**Background**

A semiconductor research group grows crystals of zinc, manganese, selenium and tellurium compounds on gallium arsenide wafers, one atomic layer at a time. It needs a molecular beam epitaxy system: a growth chamber and a load lock on one stand. Other laboratories want the same machine, so we plan ten a year. The maker is a small vacuum-equipment workshop. Its mill cannot take plates half a metre wide, and it cannot pay for casting patterns or press tools.

**Goals**

- Grow on one 50.8 mm wafer per run, at up to 0.04 nm/s and about 300 °C, after stripping its oxide at 630 °C.
- Keep film thickness even within 5 % across the wafer.
- Evaporate six materials, with room for at least 35 cm³ of each.
- Start or stop any beam within 0.5 s, on a signal from the control rack.
- Change wafers without letting air into the growth chamber.
- Reach a pressure below 5 × 10⁻¹⁰ mbar in the growth chamber after a day's bake at 130 °C.
- Open fully, so that toxic deposits can be scraped out without cutting a weld.

**Constraints**

- Bay: 3.0 m long, 1.8 m deep and 2.3 m high, not counting lines to the rack and the compressor.
- Mass: at most 550 kg dry. It is rolled into place, then stands level.
- Flanges to ISO 3669. The laboratory's electron gun has a CF40 flange, its diffraction screen CF100 and its gas analyser CF63.
- Supplies: compressed air at 5 bar, dry nitrogen at 0.1 bar, liquid nitrogen at 1.5 bar, and electricity from a separate rack.
- Works cost: at most €240,000, without rack and compressor.

# The design

**What one atomic layer asks for**

A layer is about 0.28 nm thick, so at 0.04 nm/s it takes 7 s. Any unevenness must average out within that time. At 5 × 10⁻¹⁰ mbar, a 1,500 l/s pump removes only 7.5 × 10⁻⁷ mbar l/s, so seals and hot materials matter more than pump size. The main loads are 1 bar of outside air, the bake, and a wafer carrier of up to 0.3 kg on a long reach.

**Six beams on one wafer**

1. *The chamber stands upright and the wafer faces down.* With a horizontal axis, the upper sources would point downward and lose their charges.
2. *The sources lean 15° and their mouths are 250 mm from the wafer.* The mouths then lie 250 × sin 15° = 65 mm apart, and the ovens are 48.6 mm across. At 10° the spacing would be 43 mm and the ovens would collide.
3. *The wafer turns.* Standing still, its near edge would get about 17 % more than its far edge (distance cubed: 258³/245³). Turning, the edge averages about 1.3 % below the middle, for a point source.
4. *Each crucible is boron nitride*, 28 mm wide at the mouth, 22 mm at the floor and 82 mm deep. That holds 40 cm³. Heater wire, stays and foils are tantalum. Each heater gets 30 V × 10 A = 300 W.
5. *Air drives the beam shutters.* A hand drive cannot follow the rack. Five blades slide 50 mm at 250 mm/s, which takes 0.2 s. The dopant's blade is a flag that swings 90° in the same time. Welded bellows seal the five sliding shafts, and magnets turn the sixth through the wall.

**A wall without rubber, and a lid that lifts**

6. *The shell is 304L, 370 mm across with a 4 mm wall.* As a long plain tube it would buckle at 2E/(1 − ν²) × (t/D)³, about 5.5 bar. By the same sum a 2 mm wall gives 0.7 bar. The shell's short length would help it, but 18 port holes weaken it, so I keep to this sum.
7. *The lid seals on a copper wire.* A rubber ring would be cheaper, but air seeps through it. The 28 clamps each have an M10 bolt at 26 kN, of which the jaws take 0.4. Over 391 mm of diameter that is about 240 N per millimetre of wire.
8. *A liquid nitrogen shroud hangs from the lid.* Its two skins hold 22 mm of liquid between them, and the outer one stands 16 mm inside the shell. Deposits collect on it, and it comes out with the lid.

**Turning and heating through the wall**

9. *Ring magnets carry the rotation through the housing*, so no turning seal exists. A 200 rpm motor and a 3:1 belt give 67 rpm, seven turns or more per layer.
10. *The stage drops by hand wheel*, 17.5 mm to meet the transfer fork and 25 mm to leave the wafer carrier on it. Air pulls the lift bellows with about 340 N, which a Tr12x2 screw holds.
11. *The wafer heater is one track of tantalum foil*: 12² A² × 1.8 Ω = 260 W, with two foil shields behind it.

**Bringing a wafer in**

12. *A magnet-coupled rod carries the wafer 680 mm from lock to stage.* A rod sealed by bellows loses. The bellows must clear the square shaft, 22 mm over its corners, so air would push the rod inward with at least 0.1 N/mm² × 380 mm² = 38 N all the way. With magnets, the operator's hand has no such push to hold back.
13. *The gate seats toward the chamber.* When the lock is open, air presses the gate shut with 0.1 N/mm² × 20,100 mm² = 2 kN. A hand crank raises its carriage 168 mm in 42 turns. The gate's foot then lies 168 − 8 − 87 = 73 mm above the axis, 1 mm clear of the 144 mm ports. The stem leans 40° forward, which puts the crank in reach.
14. *The cost aim keeps occasional movements manual.* Gate, lift, transfer rod, main shutter and hatch move once or twice a run, so motors there would buy little.

**What carries it**

15. *The stand is 50 × 50 × 3 mm mild steel tube.* Stainless steel would cost more and gain nothing outside the vacuum. The 690 × 560 × 20 mm chamber plate is too wide for the mill, so it is laser-cut and drilled on a portal machine. Four castors carry 200 kg each, and 550 kg shared evenly is 138 kg. On an uneven floor two opposite ones could bear 275 kg each, so stronger castors are needed. In place, the stand rests on four levelling feet.

**Making ten a year**

- Stand: sawn tube and laser-cut plate, MIG-welded and powder coated. Closed tubes have vent holes.
- Shell and shroud skins: rolled and seam-welded. Heads: spun. Port tubes: sawn.
- CF flanges: turned, knife edges included, with holes drilled on the mill.
- Chamber, lid, shroud and lock: TIG-welded and electropolished.
- Blades, foils and valve plates: laser-cut. This needs no tooling.
- Hot metal parts: molybdenum or tantalum. Blind threads in vacuum are vented.
- Bought: cryopump for the chamber, turbomolecular pump for the lock, diaphragm pump, pump valves, gauges, windows, air cylinders, motor, magnets, bearings, gaskets.

**Order of assembly**

1. Weld, coat and level the stand, then bolt on the chamber plate.
2. Weld and leak-test the chamber, and lower it through the plate.
3. Hang the shroud on the lid, lay the copper wire and clamp the lid.
4. Fit the pump valve, main shutter and instruments, then the manipulator.
5. Fit the beam shutters and the charged sources.
6. Build the gate valve and bolt it on. Add the lock, its struts, the hatch and the rod.
7. Fit the pumps and control boxes, lay the cables and hoses, and close the boxes.
8. Aim the fork with a dummy block, pump down and bake.

**Against the brief**

- Wafer, 50.8 mm: met.
- Growth rate, 300 °C and 630 °C: to be tested.
- Evenness within 5 %: about 1.3 % calculated; to be tested.
- Six materials, 35 cm³ each: met, 40 cm³ brimful, or about 38 cm³ at the 15° lean.
- Beam switching in 0.5 s: 0.2 s at rated speed; to be tested with the hoses fitted.
- Wafer change without air in the chamber: provided by lock and gate; the gate's tightness is to be tested.
- Pressure after the bake: to be tested. The machine is laid out for 150 °C, with motor, belt, foam, sensors, hoses, instrument heads and the rod's sleeve taken off.
- Opening without cutting welds: met, but lid and shroud together reach about 2.4 m before they are clear of the chamber, without the hoist. That is more than the bay's height, so the machine must be rolled out for it. Whether the laboratory has a taller place with a hoist is still to be asked.
- Bay: met, at 2.60 m long and 1.51 m deep. The hand wheel's nut tops out at 1.99 m and a cable loop at about 2.08 m.
- Mass: met by estimate, 460 kg. Rolling it into place safely needs the stronger castors.
- ISO 3669 flanges, and ports for gun, screen and analyser: met at the ports. The lid, the hatch and the gate valve's bonnet have joints of their own, outside that standard, which the buyer has yet to agree to.
- Supplies: Air, dry nitrogen, liquid nitrogen and the rack's cables have their own connections. The shroud's strength isn't shown: with its relief valve at 2 bar, the inner skin bears 3 bar, and the long-tube sum gives it 1.6. The help from its short length and welded sleeves must be worked out before release.
- Works cost: not costed, so €240,000 isn't shown to suffice; bought units and workshop hours must first be priced. Manual drives, the mild steel stand and standard flanges serve it.

The trade-offs, two of them still open:

- Opening the lid is slow. The manipulator, the main shutter and all beam shutters must come out first.
- The heater's thermocouple does not touch the wafer carrier, and the pyrometer reads only from 450 °C. At 300 °C we depend on calibration with melting metals.
- The rod droops about 2 mm, which the aligner must take out.
- If someone starts to shut the gate on the rod, only a horn warns them. Open: the crank needs a lock that only the withdrawn rod frees.
- The lowered stage passes just 2 mm over the closed main shutter. Open: tolerances and heat growth have to be set against that gap.
- Gate and hatch keep rubber rings, and the gate's bronze shoe wears.
- The cryopump must be warmed every few weeks.

design.py (build123d, millimetres) builds the pieces and their assembly, and ends with product, the parts list, where each made piece names the folder of its shop programs. Its other words: bodies: what moves as one, the first standing still; joins: how the copies of a body hold; joints: a tree, each at 0 in the pose drawn; stops: copies that meet at the end of a range; couples: gears, screws, belts and cables; followers: pushed along until they touch; springs: their two ends; order: each copy with the way it comes from, and how far; show: about six seconds of the product at work; yearly: how many are made in a year; spec: the ratings, loads, sizes and flows of such a product; drives: what moves each axis; tools: tool points with their payload; harnesses: wires and cables with their ends, holds and runs, cut to length. Part 1 of 9:

FILE: design.py
"""Solid-source molecular beam epitaxy system: an upright six-source growth chamber and a load lock on a stand."""
from collections import defaultdict, namedtuple
from contextlib import contextmanager
from math import asin, atan2, ceil, copysign, cos, degrees, hypot, radians, sin, sqrt, tan

from build123d import *


# ---------------------------------------------------------------- sizes
# Knife-edge (CF) flanges to ISO 3669, with the tube that each takes.
Flange = namedtuple("Flange", "od thick n bolt hole pcd recess knife tube bore gasket")
CF = {16: Flange(34, 7.5, 6, 4, 4.4, 27, 21.4, 18.3, 12, 8, 16),
      40: Flange(70, 12.7, 6, 6, 6.7, 58.7, 48.3, 41.9, 40, 36, 37),
      63: Flange(114, 17.5, 8, 8, 8.4, 92.2, 82.5, 77.2, 65, 61, 63.7),
      100: Flange(152, 20, 16, 8, 8.4, 130.3, 120.6, 115.3, 100, 96, 101.8),
      160: Flange(203, 22, 20, 8, 8.4, 181, 171.4, 166.1, 150, 144, 152.6),
      200: Flange(254, 24.5, 24, 8, 8.4, 231.8, 222.2, 216.9, 200, 194, 203.4)}
KNIFE_TIP, KNIFE_FLOOR, KNIFE_ANGLE, GASKET_T = 0.65, 1.2, 20, 2
TUBE_SEAT = 6  # a tube ends this far behind its flange's face
EDGE = 0.8  # chamfer of turned rims
CUTTER_R = 8  # inside corners of milled outlines
PRESS, PRESS_BUSH, PRESS_RING = 0.03, 0.045, 0.08  # interference of pressed pins, bushes and wide rings
SEAT = 0.01  # interference of bearing rings: shafts m5, housings K7
SLIDE = 0.03  # clearance of a hub on its shaft
SLIP = 0.1  # clearance of a tube in the hole that it is welded into
LEAK_GROOVE, LEAK_DEEP = 1.5, 0.5  # leads test helium to the gasket
RELIEF, TAP_RUN_OUT = 2, 2.5  # in pitches: the groove behind an outside thread, the core hole under a blind one

# Stand
DECK_Z, DECK_T = 785, 4  # height over the floor
STAND_X0, STAND_X1, STAND_Y0, STAND_Y1 = -890, 490, -400, 360
BOX, BOX_WALL, BOX_R = 50, 3, 5
RAIL_Z = DECK_Z - DECK_T - BOX / 2
LOW_RAIL_Z, LEG_Z = 200, 125  # lower frame
MID_RAIL_X, POST_X, POST_Y = -545, 300, 240
PAD_T = 10  # post caps and foot plates
WELD_VENT, WELD_VENT_Z = 4, 40  # hole in each closed tube
CASTOR_X, CASTOR_STEM, CASTOR_H, CASTOR_D, CASTOR_TRAIL = 100, 22, 110, 80, 30
PLATE_Z, PLATE_L, PLATE_W, PLATE_T = 990, 690, 560, 20
PLATE_EYES = (470, 500)  # spacing of the holes for lifting eyes
LUG_R, LUG_BOLT_R, LUG_BOLTS, LUG_W, LUG_T = 214, 203, 84, 106, 8
LUG_ANGLES = (0, 90, 180, 270)
STOP_PLATE, STOP_SCREWS = 110, ((-20, -27), (20, 27))  # emergency stop

# Connector panel: its columns from the rear, each from the top. The empty one has the earth bar
SERVICES = [{"exhaust": "Hose union", "relief": "Hose union"},
            {"diaphragm pump": "Mains inlet"},
            {"lock nitrogen": "Gas union", "vent valve": "Air union", "rod switch": "Signal socket"},
            {"chamber nitrogen": "Gas union", "roughing valve": "Air union", "foreline valve": "Air union"},
            dict.fromkeys(("pump gate open", "pump gate shut", "islands"), "Air union"),
            {"substrate heater": "Power socket", "turbo": "Power socket", "motor": "Drive socket"},
            dict.fromkeys(("cell 1", "cell 2", "cell 3"), "Power socket"),
            dict.fromkeys(("cell 4", "cell 5", "cell 6"), "Power socket"),
            dict.fromkeys(("controller", "lock gauge", "pyrometer"), "Signal socket"),
            {},
            {"gun coils": "Drive socket"},
            dict.fromkeys(("ion gauge", "analyser", "foreline gauge"), "Signal socket"),
            dict.fromkeys(("encoder", "diode", "pump gate"), "Signal socket"),
            dict.fromkeys(("lock switches", "emergency stop"), "Signal socket")]
SOCKET_THREADS = {"Air union": 14, "Gas union": 14, "Signal socket": 16, "Mains inlet": 16, "Hose union": 20, "Drive socket": 20, "Power socket": 25}
PANEL_W, PANEL_H, SOCKET_PITCH, ROW_PITCH, SOCKET_TAIL, GLAND_PITCH = 610, 180, 42, 50, 26, 1.5
EARTH_WAYS = {"supply": 12, "shell": 0, "lid": -12}  # clamps of the earth bar

# Cable ways: each harness has a lane, and is tied through the slots at both sides of it
TRAY_Z, TRAY_H, TRAY_T, FOLD_R, REAR_TRAY_W, SIDE_TRAY_W, TRAY_MOUTH = 500, 50, 2, 2.5, 140, 160, 6
WIDE_LANE, NARROW_LANE, TIE_SLOT, TIE_PITCH = 22, 17, (12, 4.5), 130
FIRST_TIE_X, BRANCH_LEAD = -640, 63  # a branch leaves the side tray so far ahead of its socket
RISER_XS, RISER_Z, RISER_L, RISER_W, RISER_H, TIE_MARGIN = (186, -260), 680, 580, 96, 20, 30
CROSSINGS = {"shutters": 800, "roughing": 920, "interstage": 1190}  # heights at which hoses are tied across the risers' fronts
CELL_TRAY_W, CELL_TRAY_END = 60, 40  # the cells are drawn out at both sides of it
GROMMETS, GROMMET_D = {"pump": (-758, 270), "islands": (-450, 287.5), "vent": (-780, 189), "controller": (-740, -60)}, 38
DECK_TIES = {"shutters": (-390, 205, -90), "feed": (-462, 190, 90), "box feed": (-400, 40, 90), "island": (-610, 30, -135)}  # x, y, heading
TIE_STUD_H, ROD_RAIL_Y, ROD_RAIL_W, ROD_RAIL_T = 10, 90, 14, 3  # a hand goes round the rod's sleeve within its cable rail

# Growth chamber
AXIS_Z = 1245  # transfer axis
FOCUS_Z = AXIS_Z + 20  # substrate plane, where the beams meet
SHELL_R, WALL, SHELL_Z = 185, 4, 985
SEAM_ANGLE = 126  # butt weld of the shell and the shroud's skins, dressed flush between the rear ports
CROWN_R, KNUCKLE_R = 370, 30  # dished heads
JOINT_Z, RIM_D, RIM_T, RIM_SOCKET = 1579, 440, 40, 5  # wire-sealed lid joint
WIRE_D, WIRE_W, WIRE_T, SPIGOT_D, SPIGOT_H = 390.8, 1.1, 0.7, 392, 2.5
CLAMPS, CLAMP_FIRST, CLAMP_W, CLAMP_JAW, CLAMP_R0, CLAMP_R1, CLAMP_BOLT_R = 28, -106, 28, 13, 206, 240, 229
CLAMP_HEEL, CLAMP_THREAD, EYE_DEEP = 3.5, 26, 20
CELL_ANGLES = (-90, -150, 150, 90, 30, -30)  # Zn, Se, Te, Cd, Mn and the dopant
COIL_HEAT = (700, 540, 720, 600, 1200, 500)  # degrees C of their heater wires during growth, estimated
CELL_TILT, CELL_FACE, CELL_TUBE = 15, 580, 245
SHUTTER_Z, SHUTTER_FACE, SMALL_FACE, LONG_FACE = 1100, 250, 255, 305
VALVE_X, VALVE_T = -390, 70
GUN_TILT, DOPANT_ASIDE = 2, 22  # the electron beam grazes the wafer; the dopant shutter's shaft lies beside its beam
# size, azimuth, height, axis to face, size of the sleeve through the shroud, offset from the radius, degrees that it looks up
Port = namedtuple("Port", "size angle z face sleeve aside tilt", defaults=(0, 0))
PORTS = {"transfer": Port(160, 180, AXIS_Z, -VALVE_X - VALVE_T / 2, 100),
         "pump": Port(200, 90, 1290, 290, 160),
         "screen": Port(100, -135, 1260, 232, 100),
         "gun": Port(40, 45, FOCUS_Z, LONG_FACE, 40, tilt=GUN_TILT),
         "viewport": Port(63, -90, 1250, SHUTTER_FACE, 63),
         "small window": Port(40, -65, 1200, SMALL_FACE, 40),
         "main shutter": Port(40, 0, AXIS_Z, LONG_FACE, 63),  # its wide sleeve stays 7 off the open blade
         "spare": Port(40, 0, 1460, LONG_FACE, 40),
         "gauge": Port(40, 33, 1460, SMALL_FACE, 40),
         "analyser": Port(63, 140, 1370, SHUTTER_FACE, 40),
         "roughing": Port(40, 18, 1200, SMALL_FACE, None),
         "gas inlet": Port(16, 148, 1485, 215, None),
         "dopant shutter": Port(63, CELL_ANGLES[5], SHUTTER_Z, 265, 63, DOPANT_ASIDE),
         **{f"shutter {k + 1}": Port(63, a, SHUTTER_Z, SHUTTER_FACE, 63) for k, a in enumerate(CELL_ANGLES[:5])}}
TUBE_START, COPE_R = 177, SHELL_R - WALL - 1
DOPANT_TUBE = 88
PYROMETER_Z, PYROMETER_TUBE = 740, 182
PYROMETER_NOSE, PYROMETER_L, MOUNT_D, MOUNT_THREAD, MOUNT_SCREWS = 48, 70, 84, 12, (0, 120)  # pyrometer and its mount
TOP_Z, TOP_TURN, TOP_TUBE = 1675, 15, 35  # the manipulator's port
WINDOW_ANGLES, WINDOW_TILT, WINDOW_FACE, WINDOW_TUBE, WINDOW_FLAP_Z = (105, 15), 21, 530, 148, -45
NITROGEN_ANGLES, NITROGEN_R, NITROGEN_Z, NITROGEN_TUBE, FEED_D, BAYONET_H = (155, -52), 152, 1755, 151, 14, 51
SHROUD_R0, SHROUD_R1, SHROUD_Z, SHROUD_H, SKIN, SHROUD_RING_T = 139, 165, 1030, 490, 2, 3
SOURCE_PANEL_Z, APERTURE_D, APERTURE_R, SIGHT_D = 1036, 44, 61, 36  # cold panel over the cells' mouths
DIVIDER_R, DIVIDER_L, DIVIDER_Z, DIVIDER_H, LOW_DIVIDER_H = 24, 106, 985, 100, 65
STEADIES, STEADY_W, STEADY_GAP = (54, 127, -110, -46), 6, 0.5  # feelers at the shroud's foot, which go down between the ports
SLEEVE_R0, SLEEVE_R1 = SHROUD_R0 - 1, SHROUD_R1 + 1
FILL_Z, FILL_D, FEED_BORE = 1150, 16, 10  # lower end of the fill pipe
UNION_D, UNION_L, UNION_FLATS, UNION_HEX = 24, 12, 27, 8  # thread for the transfer line's nut, hexagon to hold against it
JACKET_BORE, JACKET_WALL, WELD_LIP = 20, 0.8, 2
# Face seal 1/2 (7/8-14), by which the shroud hangs on each feed pipe
FaceSeal = namedtuple("FaceSeal", "thread pitch bore bead proud nose male head tube gland mouth flats nut back gasket")
FACE_SEAL = FaceSeal(22.23, 1.814, 10.2, 14.5, 0.4, 19.4, 19, 18.8, 12.7, 28, 14.2, 27, 22.4, 15.5, (19.8, 11.2, 0.7))
SHROUD_UNION_L, GLAND_HEAD = 39, 5
VENT_CAP_D, VENT_CAP_ROOM, VENT_CAP_H, VENT_CAP_SKIRT, VENT_PORT_Z, VENT_PORT = 52, 18, 22, 10, 11, 16.66  # outlet G3/8
FOAMS, FOAM_TOP = {"Inlet": (76, 85), "Vent": (96, 58)}, 1738  # insulation on the nitrogen ports: diameter, length
MINI_PORT, BURST_ANGLE, BURST_Z = 35, 185, 1676
BOND_ANGLE, BOND_Z = 160, 1500  # stud for the earth lead from the lock
RIM_TIES = {"right rim": 10, "left rim": 18}  # a cable comes down in the gap after each of these clamps

# Effusion cell: z runs outward from the port's face
SOURCE_DISTANCE = 250
MOUTH_Z = SOURCE_DISTANCE - CELL_FACE
CRUCIBLE_MOUTH, CRUCIBLE_FLOOR, CRUCIBLE_DEEP, CRUCIBLE_WALL, CRUCIBLE_LIP = 28, 22, 82, 0.9, 42  # 40 cm3
CHARGE_H = 40
OVEN_D, OVEN_STEP, OVEN_PLATE, OVEN_LENGTH, FOIL = 48, 46, 5, 90, 0.3
RING_Z = MOUTH_Z + CRUCIBLE_WALL
DISC_Z = RING_Z + OVEN_PLATE + OVEN_LENGTH
STAY_D, STAY_R, STAY_THREAD, STAY_DEEP, STAY_PIN, STAY_FLAT = 5, 17, 4, 8, 3, 1.5
INSULATORS, INSULATOR_D, INSULATOR_R, INSULATOR_DEEP = 4, 3, 18, 3
COIL_WIRE, COIL_PITCH, COIL_TURNS, COIL_START, NOTCH_W, NOTCH_ROOT = 0.6, 8, 9.5, 45, 1, 2.2
COIL_H = COIL_PITCH * COIL_TURNS
COIL_Z = DISC_Z - (OVEN_LENGTH + COIL_H) / 2
LEAD_TIP_Z = COIL_Z + COIL_H + COIL_WIRE / 2
CELL_NECK, CELL_BORE, MINI_THREAD, LEAD_R, LEAD_D, LEAD_SLEEVE, SENSOR_D, LEAD_BUSH = 45, 14, 10, 3, 2, 2.8, 1.5, 12
CUT_OUT_R, CUT_OUT_STUD, CUT_OUT_H, CUT_OUT_TURN, CUT_OUT_TABS = 28, 6, 20, 30, 10
FEEDTHROUGH_H, PLUG_Z, PLUG_H, PLUG_BOOT, BOOT_D = 16, 10, 18, 12, 11

# Cell shutter: z runs outward from the port's face, x down
SHUTTER_STROKE, SHUTTER_BOSS, SHUTTER_BELLOWS, SHUTTER_HEAD, SHUTTER_HOUSING = 50, 27.5, 40, 26, 155
SHUTTER_SHAFT, SHAFT_TIP_R, BLADE_SCREWS, BLADE_T, SHAFT_FLAT, KEY_FLAT = 6, 70, (75, 85), 0.5, 1, 1
BLADE = ((22, 11.5), (42, 23), (58, 23), (70, 6), (90, 6))  # from the chamber's axis, half width
CYLINDER_D, CYLINDER_L, CYLINDER_CAP, CYLINDER_NOSE, AIR_PORT, FITTING_H = 36, 100, 18, 10, 9.73, 22
BUSH_L, VANE_H, SHAFT_STUD, BREATHER = 20, 32, 8, 3
FLAG_D, FLAG_R, FLAG_ARM = 42, 44, 10
SPANNER_SLOT, SPANNER_FLOOR, ROD_FLATS = 6, 6, 10

# Main shutter: z runs outward from the port's face
MAIN_STROKE, MAIN_ROD, MAIN_BOSS, MAIN_END, MAIN_WALL, MAIN_COLLAR, MAIN_KNOB = 105, 8, 60, 226, 20, 8, 44
MAIN_BLADE, MAIN_SCREWS, MAIN_ARM_TIP, MAIN_TIP = 68, (11, 23), 5, 61  # from the blade's middle
MAIN_DROP, MAIN_ARM_T = 11, 4  # the blade lies so far under the rod's axis

# Window flaps: length of the drive, its shaft's reach past the port's axis, port's axis to its flange
Drive = namedtuple("Drive", "length past face")
SCREEN_DRIVE, WINDOW_DRIVE = Drive(130, 36, 99), Drive(70, 14, 52)
PYROMETER_DRIVE = WINDOW_DRIVE._replace(length=SCREEN_DRIVE.length)  # its knob stands outside the cell ports
SCREEN_RING, SCREEN_SHAFT_X, SCREEN_ROLL, FLAP_SCREWS = 30, -24.5, 11.25, 16

# Manipulator: z runs up from the lid's flange
LIFT, LIFT_PITCH, LIFT_BELLOWS, CARRIAGE_T = 25, 2, 50, 18
GUIDE_R, GUIDE_D, GUIDE_BUSH, GUIDE_BUSH_L, BRIDGE_Z, BRIDGE_T = 72, 20, 26, 110, 246, 12
GUIDE_PLAY, BRIDGE_L, BRIDGE_W, BRIDGE_TURN, PLUG_SLOT = 0.1, 175, 200, 25, 40
CARRIAGE_Z = CF[160].thick + LIFT_BELLOWS
HOUSING_Z = CARRIAGE_Z + CARRIAGE_T
HOUSING_D, HOUSING_H, HOUSING_SHOULDER, HOUSING_ROOF = 45, 135, 28, 121  # from the housing's face
MAGNET_Z, MAGNET_H, MAGNETS, MAGNET_SPACER, INNER_BEARINGS, OUTER_BEARINGS = 39, 15, 3, 17, (10, 101), (28, 118)
ROTOR_D, BELT_Z, BELT_D, BIG_PULLEY, SMALL_PULLEY, PULLEY_H = 70, 38, 4, 78, 26, 24
MOTOR_ANGLE, MOTOR_R, MOTOR_D, MOTOR_L, MOTOR_PLATE_Z, MOTOR_PLATE_T = 135, 88, 42, 94, 54, 5
PLUG_TURN = -30  # the motor's plugs look to the rear, which leaves room for a line 60 across over the nitrogen inlet
PILLARS = ((MOTOR_R + 8, -29), (MOTOR_R + 8, 29))
INDEX_R, INDEX_Z, INDEX_GAP, INDEX_ARM = 46.5, 47, 0.7, 14
# Stage, up from the substrate plane
WAFER_D, WAFER_T, WAFER_FLAT = 50.8, 0.28, 15.9
BLOCK_D, BLOCK_RIM, BLOCK_STEPS = 54, 64, (3, 5, 11, 13)
HOLDER_D, HOLDER_POST_R, HOLDER_POSTS, HUB_Z, HUB_T, SPINDLE_Z = 98, 44, (0, 100, -100), 51, 4, 57
HEATER_Z, HEATER_D, HEATER_BORE, HEATER_H, HEATER_GAP, FILAMENT_T = 21, 78, 73, 24, 5, 0.1
HEATER_THREAD, HEATER_STEM, HEATER_STEM_BORE, HEATER_PLAY = 75, 12, 9, 0.5  # the ceramics lie free under the lid
FILAMENT_HEAT = 1430  # degrees C, estimated, for the minutes that the wafer is at 630; 860 during growth
HOOD_D, HOOD_Z, HOOD_H, HOOD_WALL = 10, 19.5, 2, 0.8  # round the thermocouple's tip, in front of the heater
HEATER_LID_Z = HEATER_Z + 2 + 3 * HEATER_GAP + 2 * FOIL + HEATER_PLAY
HEATER_STEM_Z = HEATER_LID_Z + 1
STAGE_DROP = TOP_Z + HOUSING_Z - FOCUS_Z  # housing's face to the substrate plane
HANDOVER = -17.5  # lift at which the fork enters the block's neck; at the lift's lower stop the fork has the block 1.5 clear of the holder

# Gate valve: x along the bore, z along the stem
VALVE_LEAN, GATE_STROKE, GATE_SCREW, GATE_PITCH = 40, 168, 16, 4  # screw
VALVE_ROLL = VALVE_LEAN % (360 / CF[160].n)  # of the two flanges that it lies between
CASE_GAP, CASE_W, CASE_WALL, CASE_RIM, CASE_R, CASE_TOP, BODY_FLANGE_H = 25, 198, 3, 4, 12, 189, 58
BONNET_W, BONNET_L, BONNET_R, BONNET_T, BONNET_BOLTS, BONNET_SEAL, BONNET_GAP = 74, 220, 3, 12, (48, 64), 5, 0.2
NECK_D, NECK_TOP, NECK_CAP, ACTUATOR_D, ACTUATOR_PCD, CRANK_R = 55, 326, 10, 76, 65, 50
ACTUATOR_VENT, ACTUATOR_SEAM, ACTUATOR_TOP = 380, 454, 485
GATE_D, GATE_T, GATE_LIFT, VALVE_BORE = 170, 6, 2.5, 150  # inside
CAM_Y, CAM_Z, CAM_ROLLER, CAM_PIN, GATE_DROP = 50, 35, 8, 4, 8
TRUCK_W, TRUCK_T, TRUCK_WAIST, TRUCK_WINDOW, TRUCK_TOP, ROLLER_Z = 178, 20, 124, 22, 77, 55
END_STOP_T, END_STOP_W, SHOE_D, SHOE_PIN, HEEL_Z, HEEL_H, HEEL_ROOM = 12, 50, 14, 6, -76, 12, 4
SHUT_ASIDE = 5  # the shut sensor lies so far past the end of the magnet's way
STEM_D, STEM_BORE, STEM_Z, STEM_HEAD, STEM_NUT, ACTUATOR_BORE, VALVE_BELLOWS = 22, 18, 92, 23, 20, 48, (46, 30)

# Load lock
LOCK_X, LOCK_ARM, LOCK_END = -680, 183, 220
LOCK_NECK = VALVE_X - VALVE_T / 2 - LOCK_X
LOCK_GAUGE_X, VENT_X, LOCK_PORT = 157, 145, 146  # from the lock's middle
HATCH_T, HATCH_SWING, HINGE_Y, HINGE_W, PIN_D = 22, 105, 118, 30, 8  # hinge
LATCH_Y, LATCH_Z, LATCH_W, LATCH_SWING, KNOB_H, KNOB_RISE = -111.5, -43, 20, 60, 30, 6  # from the hatch's seat
HATCH_RING, HATCH_CORD, HATCH_GROOVE, HATCH_MOUTH, DOVETAIL, DOVETAIL_ENTRY = 160, 5, 3.8, 4.4, 60, 8.5
REDUCER_H, REDUCER_TAP, ADAPTER_H, ADAPTER_T = 28, 14, 41, 12
ALIGNER_GAP, ALIGNER_BELLOWS, ALIGNER_R, ALIGNER_STUD = 28, (59, 39), 47, 70  # port aligner between the two
STRUT_D, STRUT_R, TAB_T = 16, 122, 4
STRUTS = {"front": (-99, (-846, -243)), "rear": (117, (-858, -32))}  # flange bolt's azimuth, foot on the deck
TAB_REACH = STRUT_R - CF[160].pcd / 2

# Transfer rod: z runs outward from its flange's face, x up
ROD_X = LOCK_X - LOCK_END - REDUCER_H - ALIGNER_GAP - ADAPTER_H
ROD_IN, ROD_BACK, CARRIER_STOP, ROD_SHAFT, ROD_NOSE, OVER_TRAVEL = -LOCK_X, 20, 100, 17.6, 40, 5
ROD_ROLLER_Z, GUIDE_TUBE, GUIDE_TUBE_BORE = -178, 30, 26
FORK_Z = ROD_X - LOCK_X
FORK_W, FORK_T, FORK_ROOT, FORK_TIP, FORK_SCREWS = 72, 3, 60, 28, (70, 90)
JAW_PLAY, POCKET_D, POCKET_DEEP = 1.5, BLOCK_RIM + 1, 1
CARRIER_Z, CARRIER_L, CARRIER_COLLAR = CARRIER_STOP + ROD_IN, 90, 5
ROD_END = CARRIER_Z + CARRIER_L + ROD_BACK + 15
SLEEVE_D, SLEEVE_BORE, SLEEVE_BUSH, SLEEVE_SEAT, SLEEVE_THREAD, SLEEVE_GRIP = 75, 60, 38, 18, 62, 20

# Pumps and control boxes
PUMP_VALVE_T, PUMP_VALVE_STROKE, PUMP_VALVE_BONNET, PUMP_VALVE_TOP = 80, 210, 345, 620
ROUGHING_X, ROUGHING_Y, ROUGHING_AXIS, ROUGHING_FEET = -594, 110, 105, [(x, y) for x in (-85, 85) for y in (45, 180)]
Desk = namedtuple("Desk", "x y width depth front back")
CONTROLLER, SWITCH_BOX = Desk(-661, -378, 264, 230, 32, 82), Desk(-383, -394, 194, 122, 30, 50)
DESK_WALL, DESK_RIM, DESK_SEAM, FACE_T, BOARD_GAP, KEY_ROWS = 3, 10, 12, 2, 18, 54
KEYS = [((k - 2.5) * 29, y) for y in (KEY_ROWS, 0) for k in range(6)]  # open and shut, for each cell
PALE_KEYS = [(x, y) for y in (KEY_ROWS, 0) for x in (-99, 99)] + [(-80, -KEY_ROWS), (12, -KEY_ROWS)]
STOP_KEY, MODE_KEY = (-40, -KEY_ROWS), (-12, -KEY_ROWS)
RUN_LAMP = (-10, -33)
BOARD_POSTS = [(x, y) for x in (-87, 87) for y in (-20, 21)]
ALL_KEYS = [*KEYS, *PALE_KEYS, MODE_KEY, STOP_KEY]
BOARD_L, BOARD_W, BOARD_R, BOARD_T, KEY_PINS, KEY_HOLE = 216, 128, 3, 1.6, ((-2.54, 0), (2.54, 0)), 1.3
TERMINALS = {"rack": (-68, 21), "island": (68, -20), "switch box": (68, 21)}  # under the board
TOGGLES, TOGGLE_LUGS, TOGGLE_H = [(x, 5) for x in (-54, 0, 54)], (-7, 0, 7), 14  # lugs: by hand, solenoid, from the controller
BOX_UNIONS, UNION_Z = (-40, -15, 15, 40), 18  # air unions in the switch box's back
SIDE_UNIONS = (80, 102)
GLAND_H = 22
ISLAND_AT, ISLAND_SCREWS, ISLAND_VALVES, ISLAND_W, ISLAND_H = (-390, 120), 70, (-18, 0, 18), 30, 21  # valve islands

# ---------------------------------------------------------------- helpers
STAINLESS, STEEL, ALUMINIUM, BRONZE = "stainless steel 304L", "mild steel S235", "aluminium 6061-T6", "bronze CuSn12"
MOLYBDENUM, TANTALUM, ALUMINA, PBN = "molybdenum", "tantalum", "ceramic Al2O3", "ceramic PBN"
BLACK = "black paint"
CUT = Mode.SUBTRACT
FLIP, ALONG_X, ALONG_Y = Rot(180, 0, 0), Rot(0, 90, 0), Rot(-90, 0, 0)  # each turns z: down, to x, to y
PITCH = {3: 0.5, 4: 0.7, 5: 0.8, 6: 1, 8: 1.25, 10: 1.5, 12: 1.75, 16: 2, AIR_PORT: 0.907, VENT_PORT: 1.337}
CLEARANCE = {3: 3.4, 4: 4.5, 5: 5.5, 6: 6.6, 8: 9}
SUNK_HEADS = {3: (6.72, 2), 4: (8.96, 2.5)}  # head, key
PIECES = {}


def listed(entry):
    """Enters a piece in the parts list, under the name of its function."""
    def enter(make):
        folder = make.__name__.removeprefix("make_")
        words = [w.upper().replace("X", "x") if w[-1].isdigit() else w for w in folder.capitalize().split("_")]
        PIECES[" ".join(words)] = entry if "bought" in entry else {"folder": folder, **entry}
        return make
    return enter


def made(material=STAINLESS, finish="stainless", **more):
    return listed({"material": material, "finish": finish, **more})


def bought(name, grams, material=STAINLESS, finish="stainless", **more):
    return listed({"bought": name, "grams": grams, "material": material, "finish": finish, **more})


def standard(name, finish="stainless", material="stainless steel 304"):
    return listed({"bought": name, "finish": finish, "material": material})


def thread(is_male, d, start, end, pitch):
    start, end = [list(p) if isinstance(p, tuple) else [0, 0, p] for p in (start, end)]
    return {"male": is_male, "d": d, "pitch": pitch or PITCH[d], "from": start, "to": end}


def male(d, start, end, pitch=None):
    return thread(True, d, start, end, pitch)


def female(d, start, end, pitch=None):
    return thread(False, d, start, end, pitch)


def stud_thread(d, shoulder, tip, pitch=None):
    return male(d, shoulder + copysign(RELIEF * (pitch or PITCH[d]), tip - shoulder), tip, pitch)


def core(d, pitch=None):
    """The drill for a tapped hole."""
    steps = 10 if d <= 13 else 4
    return round(steps * (d - (pitch or PITCH[d]))) / steps


def polar(r, angle):
    return r * cos(radians(angle)), r * sin(radians(angle))


def up(z):
    return Pos(0, 0, z)


def radial(port):
    """A side port's face: z outward, x down."""
    return Rot(0, 0, port.angle) * Pos(0, port.aside, port.z) * Rot(0, 90 + port.tilt, 0) * up(port.face)


def aimed(angle, tilt, distance):
    """A face that looks at the substrate from tilt off the upright: z outward."""
    return up(FOCUS_Z) * Rot(0, 0, angle) * Rot(0, tilt, 0) * up(distance)


CELL_FACES = [aimed(a, 180 - CELL_TILT, CELL_FACE) for a in CELL_ANGLES]
WINDOW_FACES = [aimed(a, WINDOW_TILT, WINDOW_FACE) * Rot(0, 0, 180) for a in WINDOW_ANGLES]
NITROGEN_FACES = [Pos(*polar(NITROGEN_R, a), NITROGEN_Z) for a in NITROGEN_ANGLES]
BURST_FACE = Pos(*polar(NITROGEN_R, BURST_ANGLE), BURST_Z)
PYROMETER_FACE = up(PYROMETER_Z) * FLIP


def outline(points, plane=Plane.XY):
    area = sum(a[0] * b[1] - b[0] * a[1] for a, b in zip(points, [*points[1:], points[0]]))
    with BuildSketch(plane, mode=Mode.PRIVATE) as sketch:
        Polygon(*(points if area > 0 else points[::-1]), align=None)
    return sketch.sketch


def turn(points, arc=360, mode=Mode.ADD):
    """Feature: a half section of (radius, z), revolved about z."""
    revolve(outline(points, Plane.XZ), Axis.Z, arc, mode=mode)


def boss(d, z0, z1, at=((0, 0),), mode=Mode.ADD):
    """Feature: a cylinder from z0 to z1 at each (x, y)."""
    with Locations(*[(x, y, (z0 + z1) / 2) for x, y in at]):
        Cylinder(d / 2, abs(z1 - z0), mode=mode)


def bore(d, z0, z1, at=((0, 0),)):
    boss(d, z0, z1, at, CUT)


def blind_thread(d, mouth, end, at=((0, 0),), pitch=None):
    """Feature: tapped holes, whose core runs on under the thread."""
    bore(d, mouth, end, at)
    bore(core(d, pitch), mouth, end + copysign(TAP_RUN_OUT * (pitch or PITCH[d]), end - mouth), at)


def stud(d, shoulder, tip, pitch=None):
    """Feature: a threaded end, with a relief at its shoulder and a chamfer at its tip."""
    pitch = pitch or PITCH[d]
    depth, way = round(0.7 * pitch, 1), copysign(1, tip - shoulder)
    root, start = d / 2 - depth, shoulder + way * RELIEF * pitch
    turn([(0, shoulder), (root, shoulder), (root, start), (d / 2, start), (d / 2, tip - way * depth), (root, tip), (0, tip)])


def press_seat(d, lead, end, tight=PRESS):
    """Feature: a diameter that is pressed into a hole of d, with a 15 degree lead-in."""
    r = (d + tight) / 2
    turn([(0, lead), (r - 0.25, lead), (r, lead + copysign(1, end - lead)), (r, end), (0, end)])


def countersunk(d, top, bottom, at):
    """Feature: holes for countersunk screws ISO 10642, from the face at top."""
    with Locations(*[Pos(x, y, top) * (FLIP if bottom > top else Pos()) for x, y in at]):
        CounterSinkHole(CLEARANCE[d] / 2, SUNK_HEADS[d][0] / 2, abs(top - bottom), 90)


def block(x0, x1, y0, y1, z0, z1, mode=Mode.ADD):
    with Locations(((x0 + x1) / 2, (y0 + y1) / 2, (z0 + z1) / 2)):
        Box(abs(x1 - x0), abs(y1 - y0), abs(z1 - z0), mode=mode)


def pad(length, width, radius, z0, z1, at=(0, 0), plane=Plane.XY, mode=Mode.ADD):
    """Feature: a rectangle with round corners, extruded from z0 to z1."""
    with BuildSketch(plane.offset(z0), mode=Mode.PRIVATE) as sketch:
        with Locations(at):
            RectangleRounded(length, width, radius)
    extrude(sketch.sketch, z1 - z0, dir=plane.z_dir, mode=mode)


def circle_of(r, n, first=0):
    return [polar(r, first + k * 360 / n) for k in range(n)]


def corners(length, width, x=0, y=0):
    return [(x + i * length / 2, y + j * width / 2) for i in (-1, 1) for j in (-1, 1)]


def ring(outer, inner, length):
    """A plain ring, tube or (with no bore) rod, along z from 0."""
    with BuildPart() as part:
        boss(outer, 0, length)
        if inner:
            bore(inner, 0, length)
    return part.part


def rim(d, z0, z1, edge=EDGE):
    """Section points of a turned rim with both edges chamfered, from z0 up to z1."""
    return [(d / 2 - edge, z0), (d / 2, z0 + edge), (d / 2, z1 - edge), (d / 2 - edge, z1)]


def knife(size, bore_d, z=0, way=1):
    """Section points of a CF seat, from the bore to the recess wall; the metal lies toward way."""
    c = CF[size]
    deepest = KNIFE_TIP + (c.recess - c.knife) / 2 * tan(radians(KNIFE_ANGLE))
    points = [(bore_d / 2, KNIFE_FLOOR), (c.knife / 2 - 0.2, KNIFE_FLOOR), (c.knife / 2, KNIFE_TIP), (c.recess / 2, deepest), (c.recess / 2, 0)]
    return [(r, z + way * depth) for r, depth in points]


def bolt_circle(size):
    return circle_of(CF[size].pcd / 2, CF[size].n, 180 / CF[size].n)


def cf_disc(size, bore_d=0, tapped=False, thick=None):
    """Feature: a CF flange with its face on z = 0, looking down."""
    c = CF[size]
    thick = thick or c.thick
    turn([*knife(size, bore_d), *rim(c.od, 0, thick, EDGE if size > 16 else 0.3), (bore_d / 2, thick)])
    bore(c.bolt if tapped else c.hole, 0, thick, bolt_circle(size))


def cf_seat(size, z, tap_depth, blind=False):
    """Feature: a CF seat with tapped holes, cut into a face at z that looks up."""
    turn([*knife(size, 0, z, -1), (0, z)], mode=CUT)
    (blind_thread if blind else bore)(CF[size].bolt, z, z - tap_depth, bolt_circle(size))


def hexagon(flats, z0, z1, mode=Mode.ADD):
    with BuildSketch(Plane.XY.offset(z0), mode=Mode.PRIVATE) as sketch:
        RegularPolygon(flats / 2, 6, major_radius=False)
    extrude(sketch.sketch, z1 - z0, mode=mode)


# ---------------------------------------------------------------- standard parts
HEXAGONS = {6: (10, 4), 8: (13, 5.3), 10: (16, 6.4)}  # across flats, head's height
CAP_HEADS = {3: (5.5, 2.5), 4: (7, 3), 5: (8.5, 4), 6: (10, 5), 8: (13, 6), 10: (16, 8)}  # head, key


def hex_bolt(d, length):
    with BuildPart() as part:
        hexagon(HEXAGONS[d][0], 0, HEXAGONS[d][1])
        boss(d, -length, 0)
    return part.part


def cap_screw(d, length):
    with BuildPart() as part:
        boss(CAP_HEADS[d][0], 0, d)
        boss(d, -length, 0)
        hexagon(CAP_HEADS[d][1], 0.45 * d, d, CUT)
    return part.part


def sunk_screw(d, length):
    head, key = SUNK_HEADS[d]
    with BuildPart() as part:
        turn([(0, -length), (d / 2, -length), (d / 2, (d - head) / 2), (head / 2, 0), (0, 0)])
        hexagon(key, -0.45 * d, 0, CUT)
    return part.part


def nut(d, flats, height):
    with BuildPart() as part:
        hexagon(flats, 0, height)
        bore(d, 0, height)
    return part.part


def gasket(size):
    """A copper gasket as bitten by both knife edges."""
    c, half, edge = CF[size], GASKET_T / 2, (CF[size].recess - 0.15) / 2
    run_out = c.knife / 2 + (half - KNIFE_TIP) / tan(radians(KNIFE_ANGLE))
    side = [(c.gasket / 2, half), (c.knife / 2 - 0.2, half), (c.knife / 2, KNIFE_TIP), (run_out, half), (edge - 0.2, half), (edge, half - 0.2)]
    with BuildPart() as part:
        turn(side + [(r, -z) for r, z in side[::-1]])
    return part.part


def o_ring(inside, cord):
    with BuildPart() as part:
        Torus((inside + cord) / 2, cord / 2)
    return part.part


@standard("ISO4017 M6x25")
def make_bolt_m6x25():
    return hex_bolt(6, 25)


@standard("ISO4017 M8x16")
def make_bolt_m8x16():
    return hex_bolt(8, 16)


@standard("ISO4017 M8x25")
def make_bolt_m8x25():
    return hex_bolt(8, 25)


@standard("ISO4017 M8x35")
def make_bolt_m8x35():
    return hex_bolt(8, 35)


@standard("ISO4017 M8x40")
def make_bolt_m8x40():
    return hex_bolt(8, 40)


@standard("ISO4017 M8x65")
def make_bolt_m8x65():
    return hex_bolt(8, 65)


@standard("ISO4017 M10x80", material="stainless steel 316")
def make_bolt_m10x80():
    """Class A4-80, greased with MoS2 and tightened to 45 N m."""
    return hex_bolt(10, 80)


@standard("ISO4762 M3x4")
def make_cap_screw_m3x4():
    return cap_screw(3, 4)


@standard("ISO4762 M3x6")
def make_cap_screw_m3x6():
    return cap_screw(3, 6)


@standard("ISO4762 M3x10", "steel", MOLYBDENUM)
def make_cap_screw_m3x10():
    """For the substrate holder: stainless steel would seize there, and give off manganese."""
    return cap_screw(3, 10)


@standard("ISO4762 M4x10")
def make_cap_screw_m4x10():
    return cap_screw(4, 10)


@standard("ISO4762 M4x12")
def make_cap_screw_m4x12():
    return cap_screw(4, 12)


@standard("ISO4762 M4x16")
def make_cap_screw_m4x16():
    return cap_screw(4, 16)


@standard("ISO4762 M5x20")
def make_cap_screw_m5x20():
    return cap_screw(5, 20)


@standard("ISO4762 M6x70")
def make_cap_screw_m6x70():
    return cap_screw(6, 70)


@standard("ISO4762 M8x25")
def make_cap_screw_m8x25():
    """Greased with MoS2 and tightened to 18 N m, which gives 15 kN."""
    return cap_screw(8, 25)


@standard("ISO4762 M10x20")
def make_cap_screw_m10x20():
    return cap_screw(10, 20)


@standard("ISO4762 M10x30")
def make_cap_screw_m10x30():
    return cap_screw(10, 30)


@standard("ISO10642 M3x8", "steel", MOLYBDENUM)
def make_sunk_screw_m3x8():
    return sunk_screw(3, 8)


@standard("ISO10642 M4x10", "blackened steel")
def make_sunk_screw_m4x10():
    return sunk_screw(4, 10)


@standard("ISO10642 M4x16")
def make_sunk_screw_m4x16():
    return sunk_screw(4, 16)


@bought("CF copper gasket CF16", 3, "copper OFHC", "copper")
def make_gasket_cf16():
    return gasket(16)


@bought("CF copper gasket CF40", 13, "copper OFHC", "copper")
def make_gasket_cf40():
    return gasket(40)


@bought("CF copper gasket CF63", 38, "copper OFHC", "copper")
def make_gasket_cf63():
    return gasket(63)


@bought("CF copper gasket CF100", 58, "copper OFHC", "copper")
def make_gasket_cf100():
    return gasket(100)


@bought("CF copper gasket CF160", 85, "copper OFHC", "copper")
def make_gasket_cf160():
    return gasket(160)


@bought("CF copper gasket CF200", 112, "copper OFHC", "copper")
def make_gasket_cf200():
    return gasket(200)


@standard("ISO4032 M6")
def make_nut_m6():
    return nut(6, 10, 5.2)


@standard("ISO4032 M8")
def make_nut_m8():
    return nut(8, 13, 6.8)


@standard("ISO4035 M16")
def make_thin_nut_m16():
    return nut(16, 24, 8)


@standard("DIN1587 M10")
def make_dome_nut_m10():
    with BuildPart() as part:
        boss(15.2, 8, 20)
        fillet(part.edges().sort_by(Axis.Z)[-1], 7.3)
        hexagon(16, 0, 8)
        bore(10, 0, 12)
    return part.part


@standard("ISO4026 M4x6")
def make_set_screw_m4x6():
    with BuildPart() as part:
        boss(4, -6, 0)
        hexagon(2, -2, 0, CUT)
    return part.part


STUD_FLANGE, TERMINAL_T, TERMINAL_L, TERMINAL_BARREL, LOCK_WASHER_T = 1, 1, 21, 7, 0.7


@bought("earthing weld stud M6 x 12 with a contact flange of 12, stainless A2", 3.2, threads=[male(6, 2, 12)])
def make_earth_stud():
    with BuildPart() as part:
        boss(12, 0, STUD_FLANGE)
        boss(6, 0, 12)
    return part.part


@bought("toothed lock washer M6, DIN 6797 A", 0.3)
def make_lock_washer():
    with BuildPart() as part:
        add(ring(11, 6.4, LOCK_WASHER_T))
        bore(2.2, 0, LOCK_WASHER_T, circle_of(5.5, 8))
    return part.part


@bought("crimp ring terminal M6, 6 mm2, with insulation grip", 2.5, "copper", "tin")
def make_ring_terminal():
    with BuildPart() as part:
        boss(12, 0, TERMINAL_T)
        block(0, TERMINAL_L - 6, -2.5, 2.5, 0, TERMINAL_T)
        with Locations(up(TERMINAL_BARREL / 2 + 0.1) * ALONG_X):
            boss(TERMINAL_BARREL, TERMINAL_L - 8, TERMINAL_L)
            bore(TERMINAL_BARREL - 2 * TERMINAL_T, TERMINAL_L - 8, TERMINAL_L)
        bore(6.4, 0, TERMINAL_T)
    return part.part


# ---------------------------------------------------------------- stand
def box_tube(length, side=BOX, wall=BOX_WALL, radius=BOX_R):
    with BuildPart() as part:
        with BuildSketch():
            RectangleRounded(side, side, radius)
            RectangleRounded(side - 2 * wall, side - 2 * wall, radius - wall, mode=CUT)
        extrude(amount=length)
    return part.part


def closed_tube(length, side):
    """Both ends are welded shut; the vent looks down or to the rear."""
    with BuildPart() as part:
        add(box_tube(length))
        with Locations(up(WELD_VENT_Z) * side):
            bore(WELD_VENT, 0, BOX)
    return part.part


@made(STEEL, BLACK)
def make_top_rail():
    return box_tube(STAND_X1 - STAND_X0)


@made(STEEL, BLACK)
def make_low_rail():
    return closed_tube(STAND_X1 - STAND_X0 - 2 * BOX, ALONG_X)


@made(STEEL, BLACK)
def make_cross_rail():
    return closed_tube(STAND_Y1 - STAND_Y0 - 2 * BOX, ALONG_Y)


@made(STEEL, BLACK)
def make_leg():
    return closed_tube(RAIL_Z - BOX / 2 - LEG_Z, ALONG_Y)


@made(STEEL, BLACK)
def make_post():
    return closed_tube(PLATE_Z - PLATE_T - PAD_T - LOW_RAIL_Z - BOX / 2, ALONG_Y)


@made(STEEL, BLACK)
def make_right_tie():
    return closed_tube(STAND_X1 - POST_X - 1.5 * BOX, ALONG_X)


@made(STEEL, BLACK)
def make_left_tie():
    return closed_tube(-MID_RAIL_X - POST_X - BOX, ALONG_X)


@made(STEEL, BLACK)
def make_post_cap():
    with BuildPart() as part:
        pad(BOX, BOX, BOX_R, 0, PAD_T)
        bore(10, 0, PAD_T)
    return part.part


@made(STEEL, BLACK)
def make_foot_plate():
    length, width = 185, 90
    with BuildPart() as part:
        pad(length, width, 8, 0, PAD_T, (length / 2 - 30, 0))
        bore(16, 0, PAD_T, [(0, 0), (CASTOR_X, 0)])
    return part.part


STRUT_BOLTS = [(x + TAB_REACH, y) for _, (x, y) in STRUTS.values()]
DECK_THREADS = [(ISLAND_AT[0] + x, ISLAND_AT[1]) for x, _ in circle_of(ISLAND_SCREWS / 2, 2)]
Socket = namedtuple("Socket", "piece column at")
EARTH_COLUMN = SERVICES.index({})


def column_x(column):
    return (column - (len(SERVICES) - 1) / 2) * SOCKET_PITCH


SOCKETS = {name: Socket(piece, column, (column_x(column), (1 - row) * ROW_PITCH))
           for column, services in enumerate(SERVICES) for row, (name, piece) in enumerate(services.items())}
PANEL_TIES = {"earth": (column_x(EARTH_COLUMN) + EARTH_WAYS["supply"], -ROW_PITCH, -90),  # these two leave under the panel's edge
              "gun": (column_x(SOCKETS["gun coils"].column), -ROW_PITCH, -90)}


def slot_pairs(ties):
    """Two slots for a cable tie at each (x, y, heading of the cable)."""
    with BuildSketch(mode=Mode.PRIVATE) as slots:
        with Locations(*[Pos(x, y) * Rot(0, 0, angle) for x, y, angle in ties]):
            with GridLocations(0, NARROW_LANE, 1, 2):
                SlotOverall(*TIE_SLOT)
    return slots.sketch


@made(STEEL, BLACK)
def make_left_deck():
    x0, y0, y1 = STAND_X0 + BOX_R, STAND_Y0 + BOX_R, STAND_Y1 - BOX_R
    shelf, edge, bay = -POST_X + BOX / 2, -POST_X - BOX / 2 - 5, MID_RAIL_X + BOX / 2
    front, bay_front, bay_back = -POST_Y - BOX / 2 - 5, -POST_Y + BOX / 2, 15
    with BuildPart() as part:
        extrude(outline([(x0, y0), (shelf, y0), (shelf, front), (edge, front), (edge, bay_front), (bay, bay_front),
                         (bay, bay_back), (edge, bay_back), (edge, y1), (x0, y1)]), DECK_T)
        fillet(part.edges().filter_by(Axis.Z), DECK_T)
        bore(CLEARANCE[8], 0, DECK_T, STRUT_BOLTS)
        bore(4, 0, DECK_T, DECK_THREADS)
        bore(GROMMET_D, 0, DECK_T, GROMMETS.values())
        extrude(slot_pairs(DECK_TIES.values()), DECK_T, mode=CUT)
    return part.part


@made(STEEL, BLACK)
def make_right_deck():
    with BuildPart() as part:
        block(POST_X + BOX / 2 + 5, STAND_X1 - BOX_R, STAND_Y0 + BOX_R, STAND_Y1 - BOX_R, 0, DECK_T)
        fillet(part.edges().filter_by(Axis.Z), DECK_T)
    return part.part


@made(STEEL, BLACK)
def make_connector_panel():
    with BuildPart() as part:
        pad(PANEL_W, PANEL_H, 8, 0, DECK_T)
        for piece, _, at in SOCKETS.values():
            bore(SOCKET_THREADS[piece], 0, DECK_T, [at])
        extrude(slot_pairs(PANEL_TIES.values()), DECK_T, mode=CUT)
    return part.part


def lug_bolts():
    return [Rot(0, 0, a) * Pos(LUG_BOLT_R, side * LUG_BOLTS / 2) for a in LUG_ANGLES for side in (-1, 1)]


@made(STEEL, BLACK)
def make_chamber_plate():
    posts = corners(2 * POST_X, 2 * POST_Y)
    with BuildPart() as part:
        pad(PLATE_L, PLATE_W, 5, 0, PLATE_T)
        bore(2 * SHELL_R + 6, 0, PLATE_T)
        # the cell flanges pass through these scallops
        bore(CF[63].od + 4, 0, PLATE_T, [(f.position.X, f.position.Y) for f in CELL_FACES])
        bore(8, 0, PLATE_T, [(b.position.X, b.position.Y) for b in lug_bolts()])
        bore(10, 0, PLATE_T, corners(*PLATE_EYES))
        bore(11, 0, PLATE_T, posts)
        bore(18, PLATE_T / 2, PLATE_T, posts)
    return part.part

@bought("square tube plug 50 x 50 x 3", 12, "LDPE", "black plastic")
def make_tube_plug():
    with BuildPart() as part:
        pad(BOX, BOX, BOX_R, 0, 4)
        pad(*[BOX - 2 * BOX_WALL + PRESS_RING] * 2, BOX_R - BOX_WALL, -14, 0)
        pad(BOX - 12, BOX - 12, 2, -14, 0, mode=CUT)
    return part.part


@bought("levelling foot M16 x 110, fixed steel base 80, 1000 kg", 480, "zinc steel", "zinc steel", threads=[male(16, 35, 145)])
def make_levelling_foot():
    with BuildPart() as part:
        turn([(0, 0), (40, 0), (40, 8), (14, 20), (8, 20), (8, 145), (0, 145)])
        hexagon(24, 20, 34)
    return part.part


CASTOR = "swivel castor, stem M16 x 22, 80 x 30 nylon, 200 kg"


@bought(CASTOR, 520, "zinc steel", "zinc steel", threads=[male(16, 0, CASTOR_STEM)])
def make_castor_fork():
    axle = CASTOR_D / 2 - CASTOR_H
    with BuildPart() as part:
        extrude(outline([(-26, -18), (26, -18), (CASTOR_TRAIL + 12, axle - 10), (CASTOR_TRAIL - 12, axle - 10)], Plane.XZ), 20, both=True)
        block(-50, 80, -17, 17, -CASTOR_H, -22, CUT)
        hexagon(30, -8, 0)
        boss(68, -18, -8)
        boss(16, 0, CASTOR_STEM)
        with Locations(Pos(CASTOR_TRAIL, 0, axle) * ALONG_Y):
            boss(12, -23, 23)
    return part.part


@bought(CASTOR, 130, "PA6", "white plastic")
def make_castor_wheel():
    with BuildPart() as part:
        with Locations(Pos(CASTOR_TRAIL, 0, CASTOR_D / 2 - CASTOR_H) * ALONG_Y):
            boss(CASTOR_D, -15, 15)
            fillet(part.edges().filter_by(GeomType.CIRCLE), 4)
            boss(26, -16.9, 16.9)
            bore(12.1, -17, 17)
    return part.part


# ---------------------------------------------------------------- cable ways and emergency stop
TRAY_X, TRAY_Y = STAND_X0 + BOX, POST_Y + BOX / 2
SIDE_TRAY_Y, CELL_TRAY_X, CELL_TRAY_Z = TRAY_Y + TRAY_MOUTH, TRAY_X + SIDE_TRAY_W, TRAY_Z + TRAY_H
SIDE_TIES = {column: SIDE_TRAY_Y + column_x(column) - BRANCH_LEAD for column in range(3, len(SERVICES))}
STOP_TIE = SIDE_TIES[SOCKETS["emergency stop"].column] + 2 * BRANCH_LEAD  # this cable comes from the front
# ties: the rows of slots along it; crossings: where a hose is tied across its back
Channel = namedtuple("Channel", "length width height mouth lanes pitch ties crossings", defaults=[()])


def tie_rows(first, length):
    return range(int(first), int(length), TIE_PITCH)


REAR_TRAY_L, CELL_TRAY_L = POST_X + BOX / 2 - TRAY_X, CELL_TRAY_END - CELL_TRAY_X
REAR_TRAY = Channel(REAR_TRAY_L, REAR_TRAY_W, TRAY_H, SIDE_TRAY_W, 5, WIDE_LANE, tie_rows(FIRST_TIE_X - TRAY_X, REAR_TRAY_L))
SIDE_TRAY = Channel(SIDE_TRAY_Y - STAND_Y0 - BOX_R, SIDE_TRAY_W, TRAY_H, 0, 6, WIDE_LANE, [*SIDE_TIES.values(), STOP_TIE])
CELL_TRAY = Channel(CELL_TRAY_L, CELL_TRAY_W, RISER_H, 0, 2, NARROW_LANE, tie_rows(FIRST_TIE_X - CELL_TRAY_X, CELL_TRAY_L))
RISER = Channel(RISER_L, RISER_W, RISER_H, 0, 4, NARROW_LANE, tie_rows(TIE_MARGIN, RISER_L), [z - RISER_Z for z in CROSSINGS.values()])


def tie_slots(size):
    with BuildSketch(mode=Mode.PRIVATE) as slots:
        with Locations(*[(x, 0) for x in size.ties]):
            with GridLocations(0, size.pitch, 1, size.lanes + 1):
                SlotOverall(*TIE_SLOT)
        if size.crossings:
            add(slot_pairs([(x, 0, 90) for x in size.crossings]))
    return slots.sketch


def channel(size):
    """Folded sheet along x. For the length of its mouth it has no wall toward -y."""
    length, width, height, mouth = size[:4]
    with BuildPart() as part:
        pad(width, 2 * height, FOLD_R + TRAY_T, 0, length, (0, height), Plane.YZ)
        pad(width - 2 * TRAY_T, 2 * (height - TRAY_T), FOLD_R, 0, length, (0, height), Plane.YZ, CUT)
        block(0, length, -width, width, height, 2 * height, CUT)
        if mouth:
            block(0, mouth, -width, TRAY_MOUTH - width / 2, 0, height, CUT)
        extrude(tie_slots(size), TRAY_T, mode=CUT)
    return part.part


@made(STEEL, BLACK)
def make_rear_tray():
    return channel(REAR_TRAY)


@made(STEEL, BLACK)
def make_side_tray():
    return channel(SIDE_TRAY)


@made(STEEL, BLACK)
def make_riser():
    return channel(RISER)


@bought("rubber grommet 38 x 30, 4 mm panel", 8, "rubber EPDM", "black rubber", flexible=True)
def make_grommet():
    r = GROMMET_D / 2
    with BuildPart() as part:
        turn([(r - 4, -3), (r, -3), (r + 1.5, 0), (r, 0), (r, DECK_T), (r + 3, DECK_T), (r + 2, DECK_T + 2), (r - 4, DECK_T + 2)])
    return part.part


@made(STEEL, BLACK)
def make_stop_plate():
    with BuildPart() as part:
        pad(STOP_PLATE, STOP_PLATE, 8, 0, DECK_T)
        bore(4, 0, DECK_T, STOP_SCREWS)
    return part.part


STATION = "emergency stop box 68 x 68, latching 40 mm head, 2 NC contacts 24 V 3 A, entry M12"
STATION_W, STATION_SEAM, STATION_H, STATION_COLLAR, STATION_TOP, STATION_TRAVEL = 68, 27, 53, 64, 92, 5
STATION_ENTRY = Pos(0, -STATION_W / 2, STATION_SEAM / 2) * Rot(90, 0, 0)
CONTACTS, CONTACT_PITCH = [Pos(10 * side, 0, STATION_SEAM) * Rot(0, 90 * side, 0) for side in (-1, 1)], 6  # two spring clamps a contact


def wall_threads(d, places, pitch=None):
    return [female(d, tuple(p.position), tuple((p * up(-DESK_WALL)).position), pitch) for p in places]


@bought(STATION, 70, "ABS", "grey plastic", threads=wall_threads(12, [STATION_ENTRY], 1.5))
def make_stop_box():
    with BuildPart() as part:
        pad(STATION_W, STATION_W, 5, 0, STATION_SEAM)
        pad(STATION_W - 2 * DESK_WALL, STATION_W - 2 * DESK_WALL, 2, DESK_WALL, STATION_SEAM, mode=CUT)
        bore(4.5, 0, DESK_WALL, STOP_SCREWS)
        with Locations(STATION_ENTRY):
            bore(12, -DESK_WALL, 0)
    return part.part


@bought(STATION, 75, "ABS", "#e8c21a plastic")
def make_stop_box_lid():
    with BuildPart() as part:
        pad(STATION_W, STATION_W, 5, STATION_SEAM, STATION_H)
        fillet(part.edges().group_by(Axis.Z)[-1], 2)
        pad(STATION_W - 2 * DESK_WALL, STATION_W - 2 * DESK_WALL, 2, STATION_SEAM, STATION_H - DESK_WALL, mode=CUT)
        bore(6, STATION_H - 1.5, STATION_H, corners(55, 55))  # its captive screws
        boss(29.5, STATION_SEAM + 10, STATION_COLLAR)
        block(-10, 10, -12, 12, 8, STATION_SEAM + 10)  # contact blocks
        with Locations(*CONTACTS):
            bore(2.5, -6, 0, circle_of(CONTACT_PITCH / 2, 2, 90))
        bore(18.2, STATION_H, STATION_COLLAR)
        bore(22.2, STATION_H - STATION_TRAVEL, STATION_H + 3)
    return part.part


@bought(STATION, 14, "PA6", "#c0281e plastic")
def make_stop_button():
    with BuildPart() as part:
        boss(40, STATION_TOP - 19, STATION_TOP)
        fillet(part.edges().group_by(Axis.Z)[-1], 9)
        boss(18, STATION_H, STATION_TOP - 19)
        boss(22, STATION_H, STATION_H + 3)
    return part.part


# ---------------------------------------------------------------- flanges and port tubes
def weld_flange(size, tapped):
    c = CF[size]
    with BuildPart() as part:
        cf_disc(size, c.bore, tapped)
        bore(c.tube + SLIP, TUBE_SEAT, c.thick)
        block(-c.od, c.od, -LEAK_GROOVE / 2, LEAK_GROOVE / 2, 0, LEAK_DEEP, CUT)
    return part.part


def blank(size, tapped=False):
    with BuildPart() as part:
        cf_disc(size, tapped=tapped)
    return part.part


@made()
def make_tapped_flange_cf40():
    return weld_flange(40, True)


@made()
def make_tapped_flange_cf63():
    return weld_flange(63, True)


@made()
def make_tapped_flange_cf100():
    return weld_flange(100, True)


@made()
def make_tapped_flange_cf160():
    return weld_flange(160, True)


@made()
def make_flange_cf160():
    return weld_flange(160, False)


@made()
def make_flange_cf200():
    return weld_flange(200, False)


@made()
def make_blank_cf40():
    return blank(40)


@made()
def make_blank_cf160():
    return blank(160)


@made()
def make_tapped_blank_cf160():
    return blank(160, True)


@made()
def make_mini_port():
    with BuildPart() as part:
        cf_disc(16, tapped=True)
        boss(CF[16].tube, CF[16].thick, MINI_PORT)
        bore(CF[16].bore, 0, MINI_PORT)
    return part.part


def port_tube(size, length):
    """From the flange's seat, on z = 0, to the wall."""
    return ring(CF[size].tube, CF[size].bore, length)


def side_tube(port):
    return port_tube(port.size, port.face - TUBE_SEAT - TUBE_START)


def coped_tube(port):
    """A wide tube whose inner end follows the shell's bore."""
    reach = port.face - TUBE_SEAT
    with BuildPart() as part:
        add(port_tube(port.size, reach))
        with Locations(up(reach) * ALONG_X):
            bore(2 * COPE_R, -SHELL_R, SHELL_R)
    return part.part


@made()
def make_short_port_tube():
    return side_tube(PORTS["gauge"])


@made()
def make_long_port_tube():
    return side_tube(PORTS["spare"])


@made()
def make_shutter_port_tube():
    return side_tube(PORTS["shutter 1"])
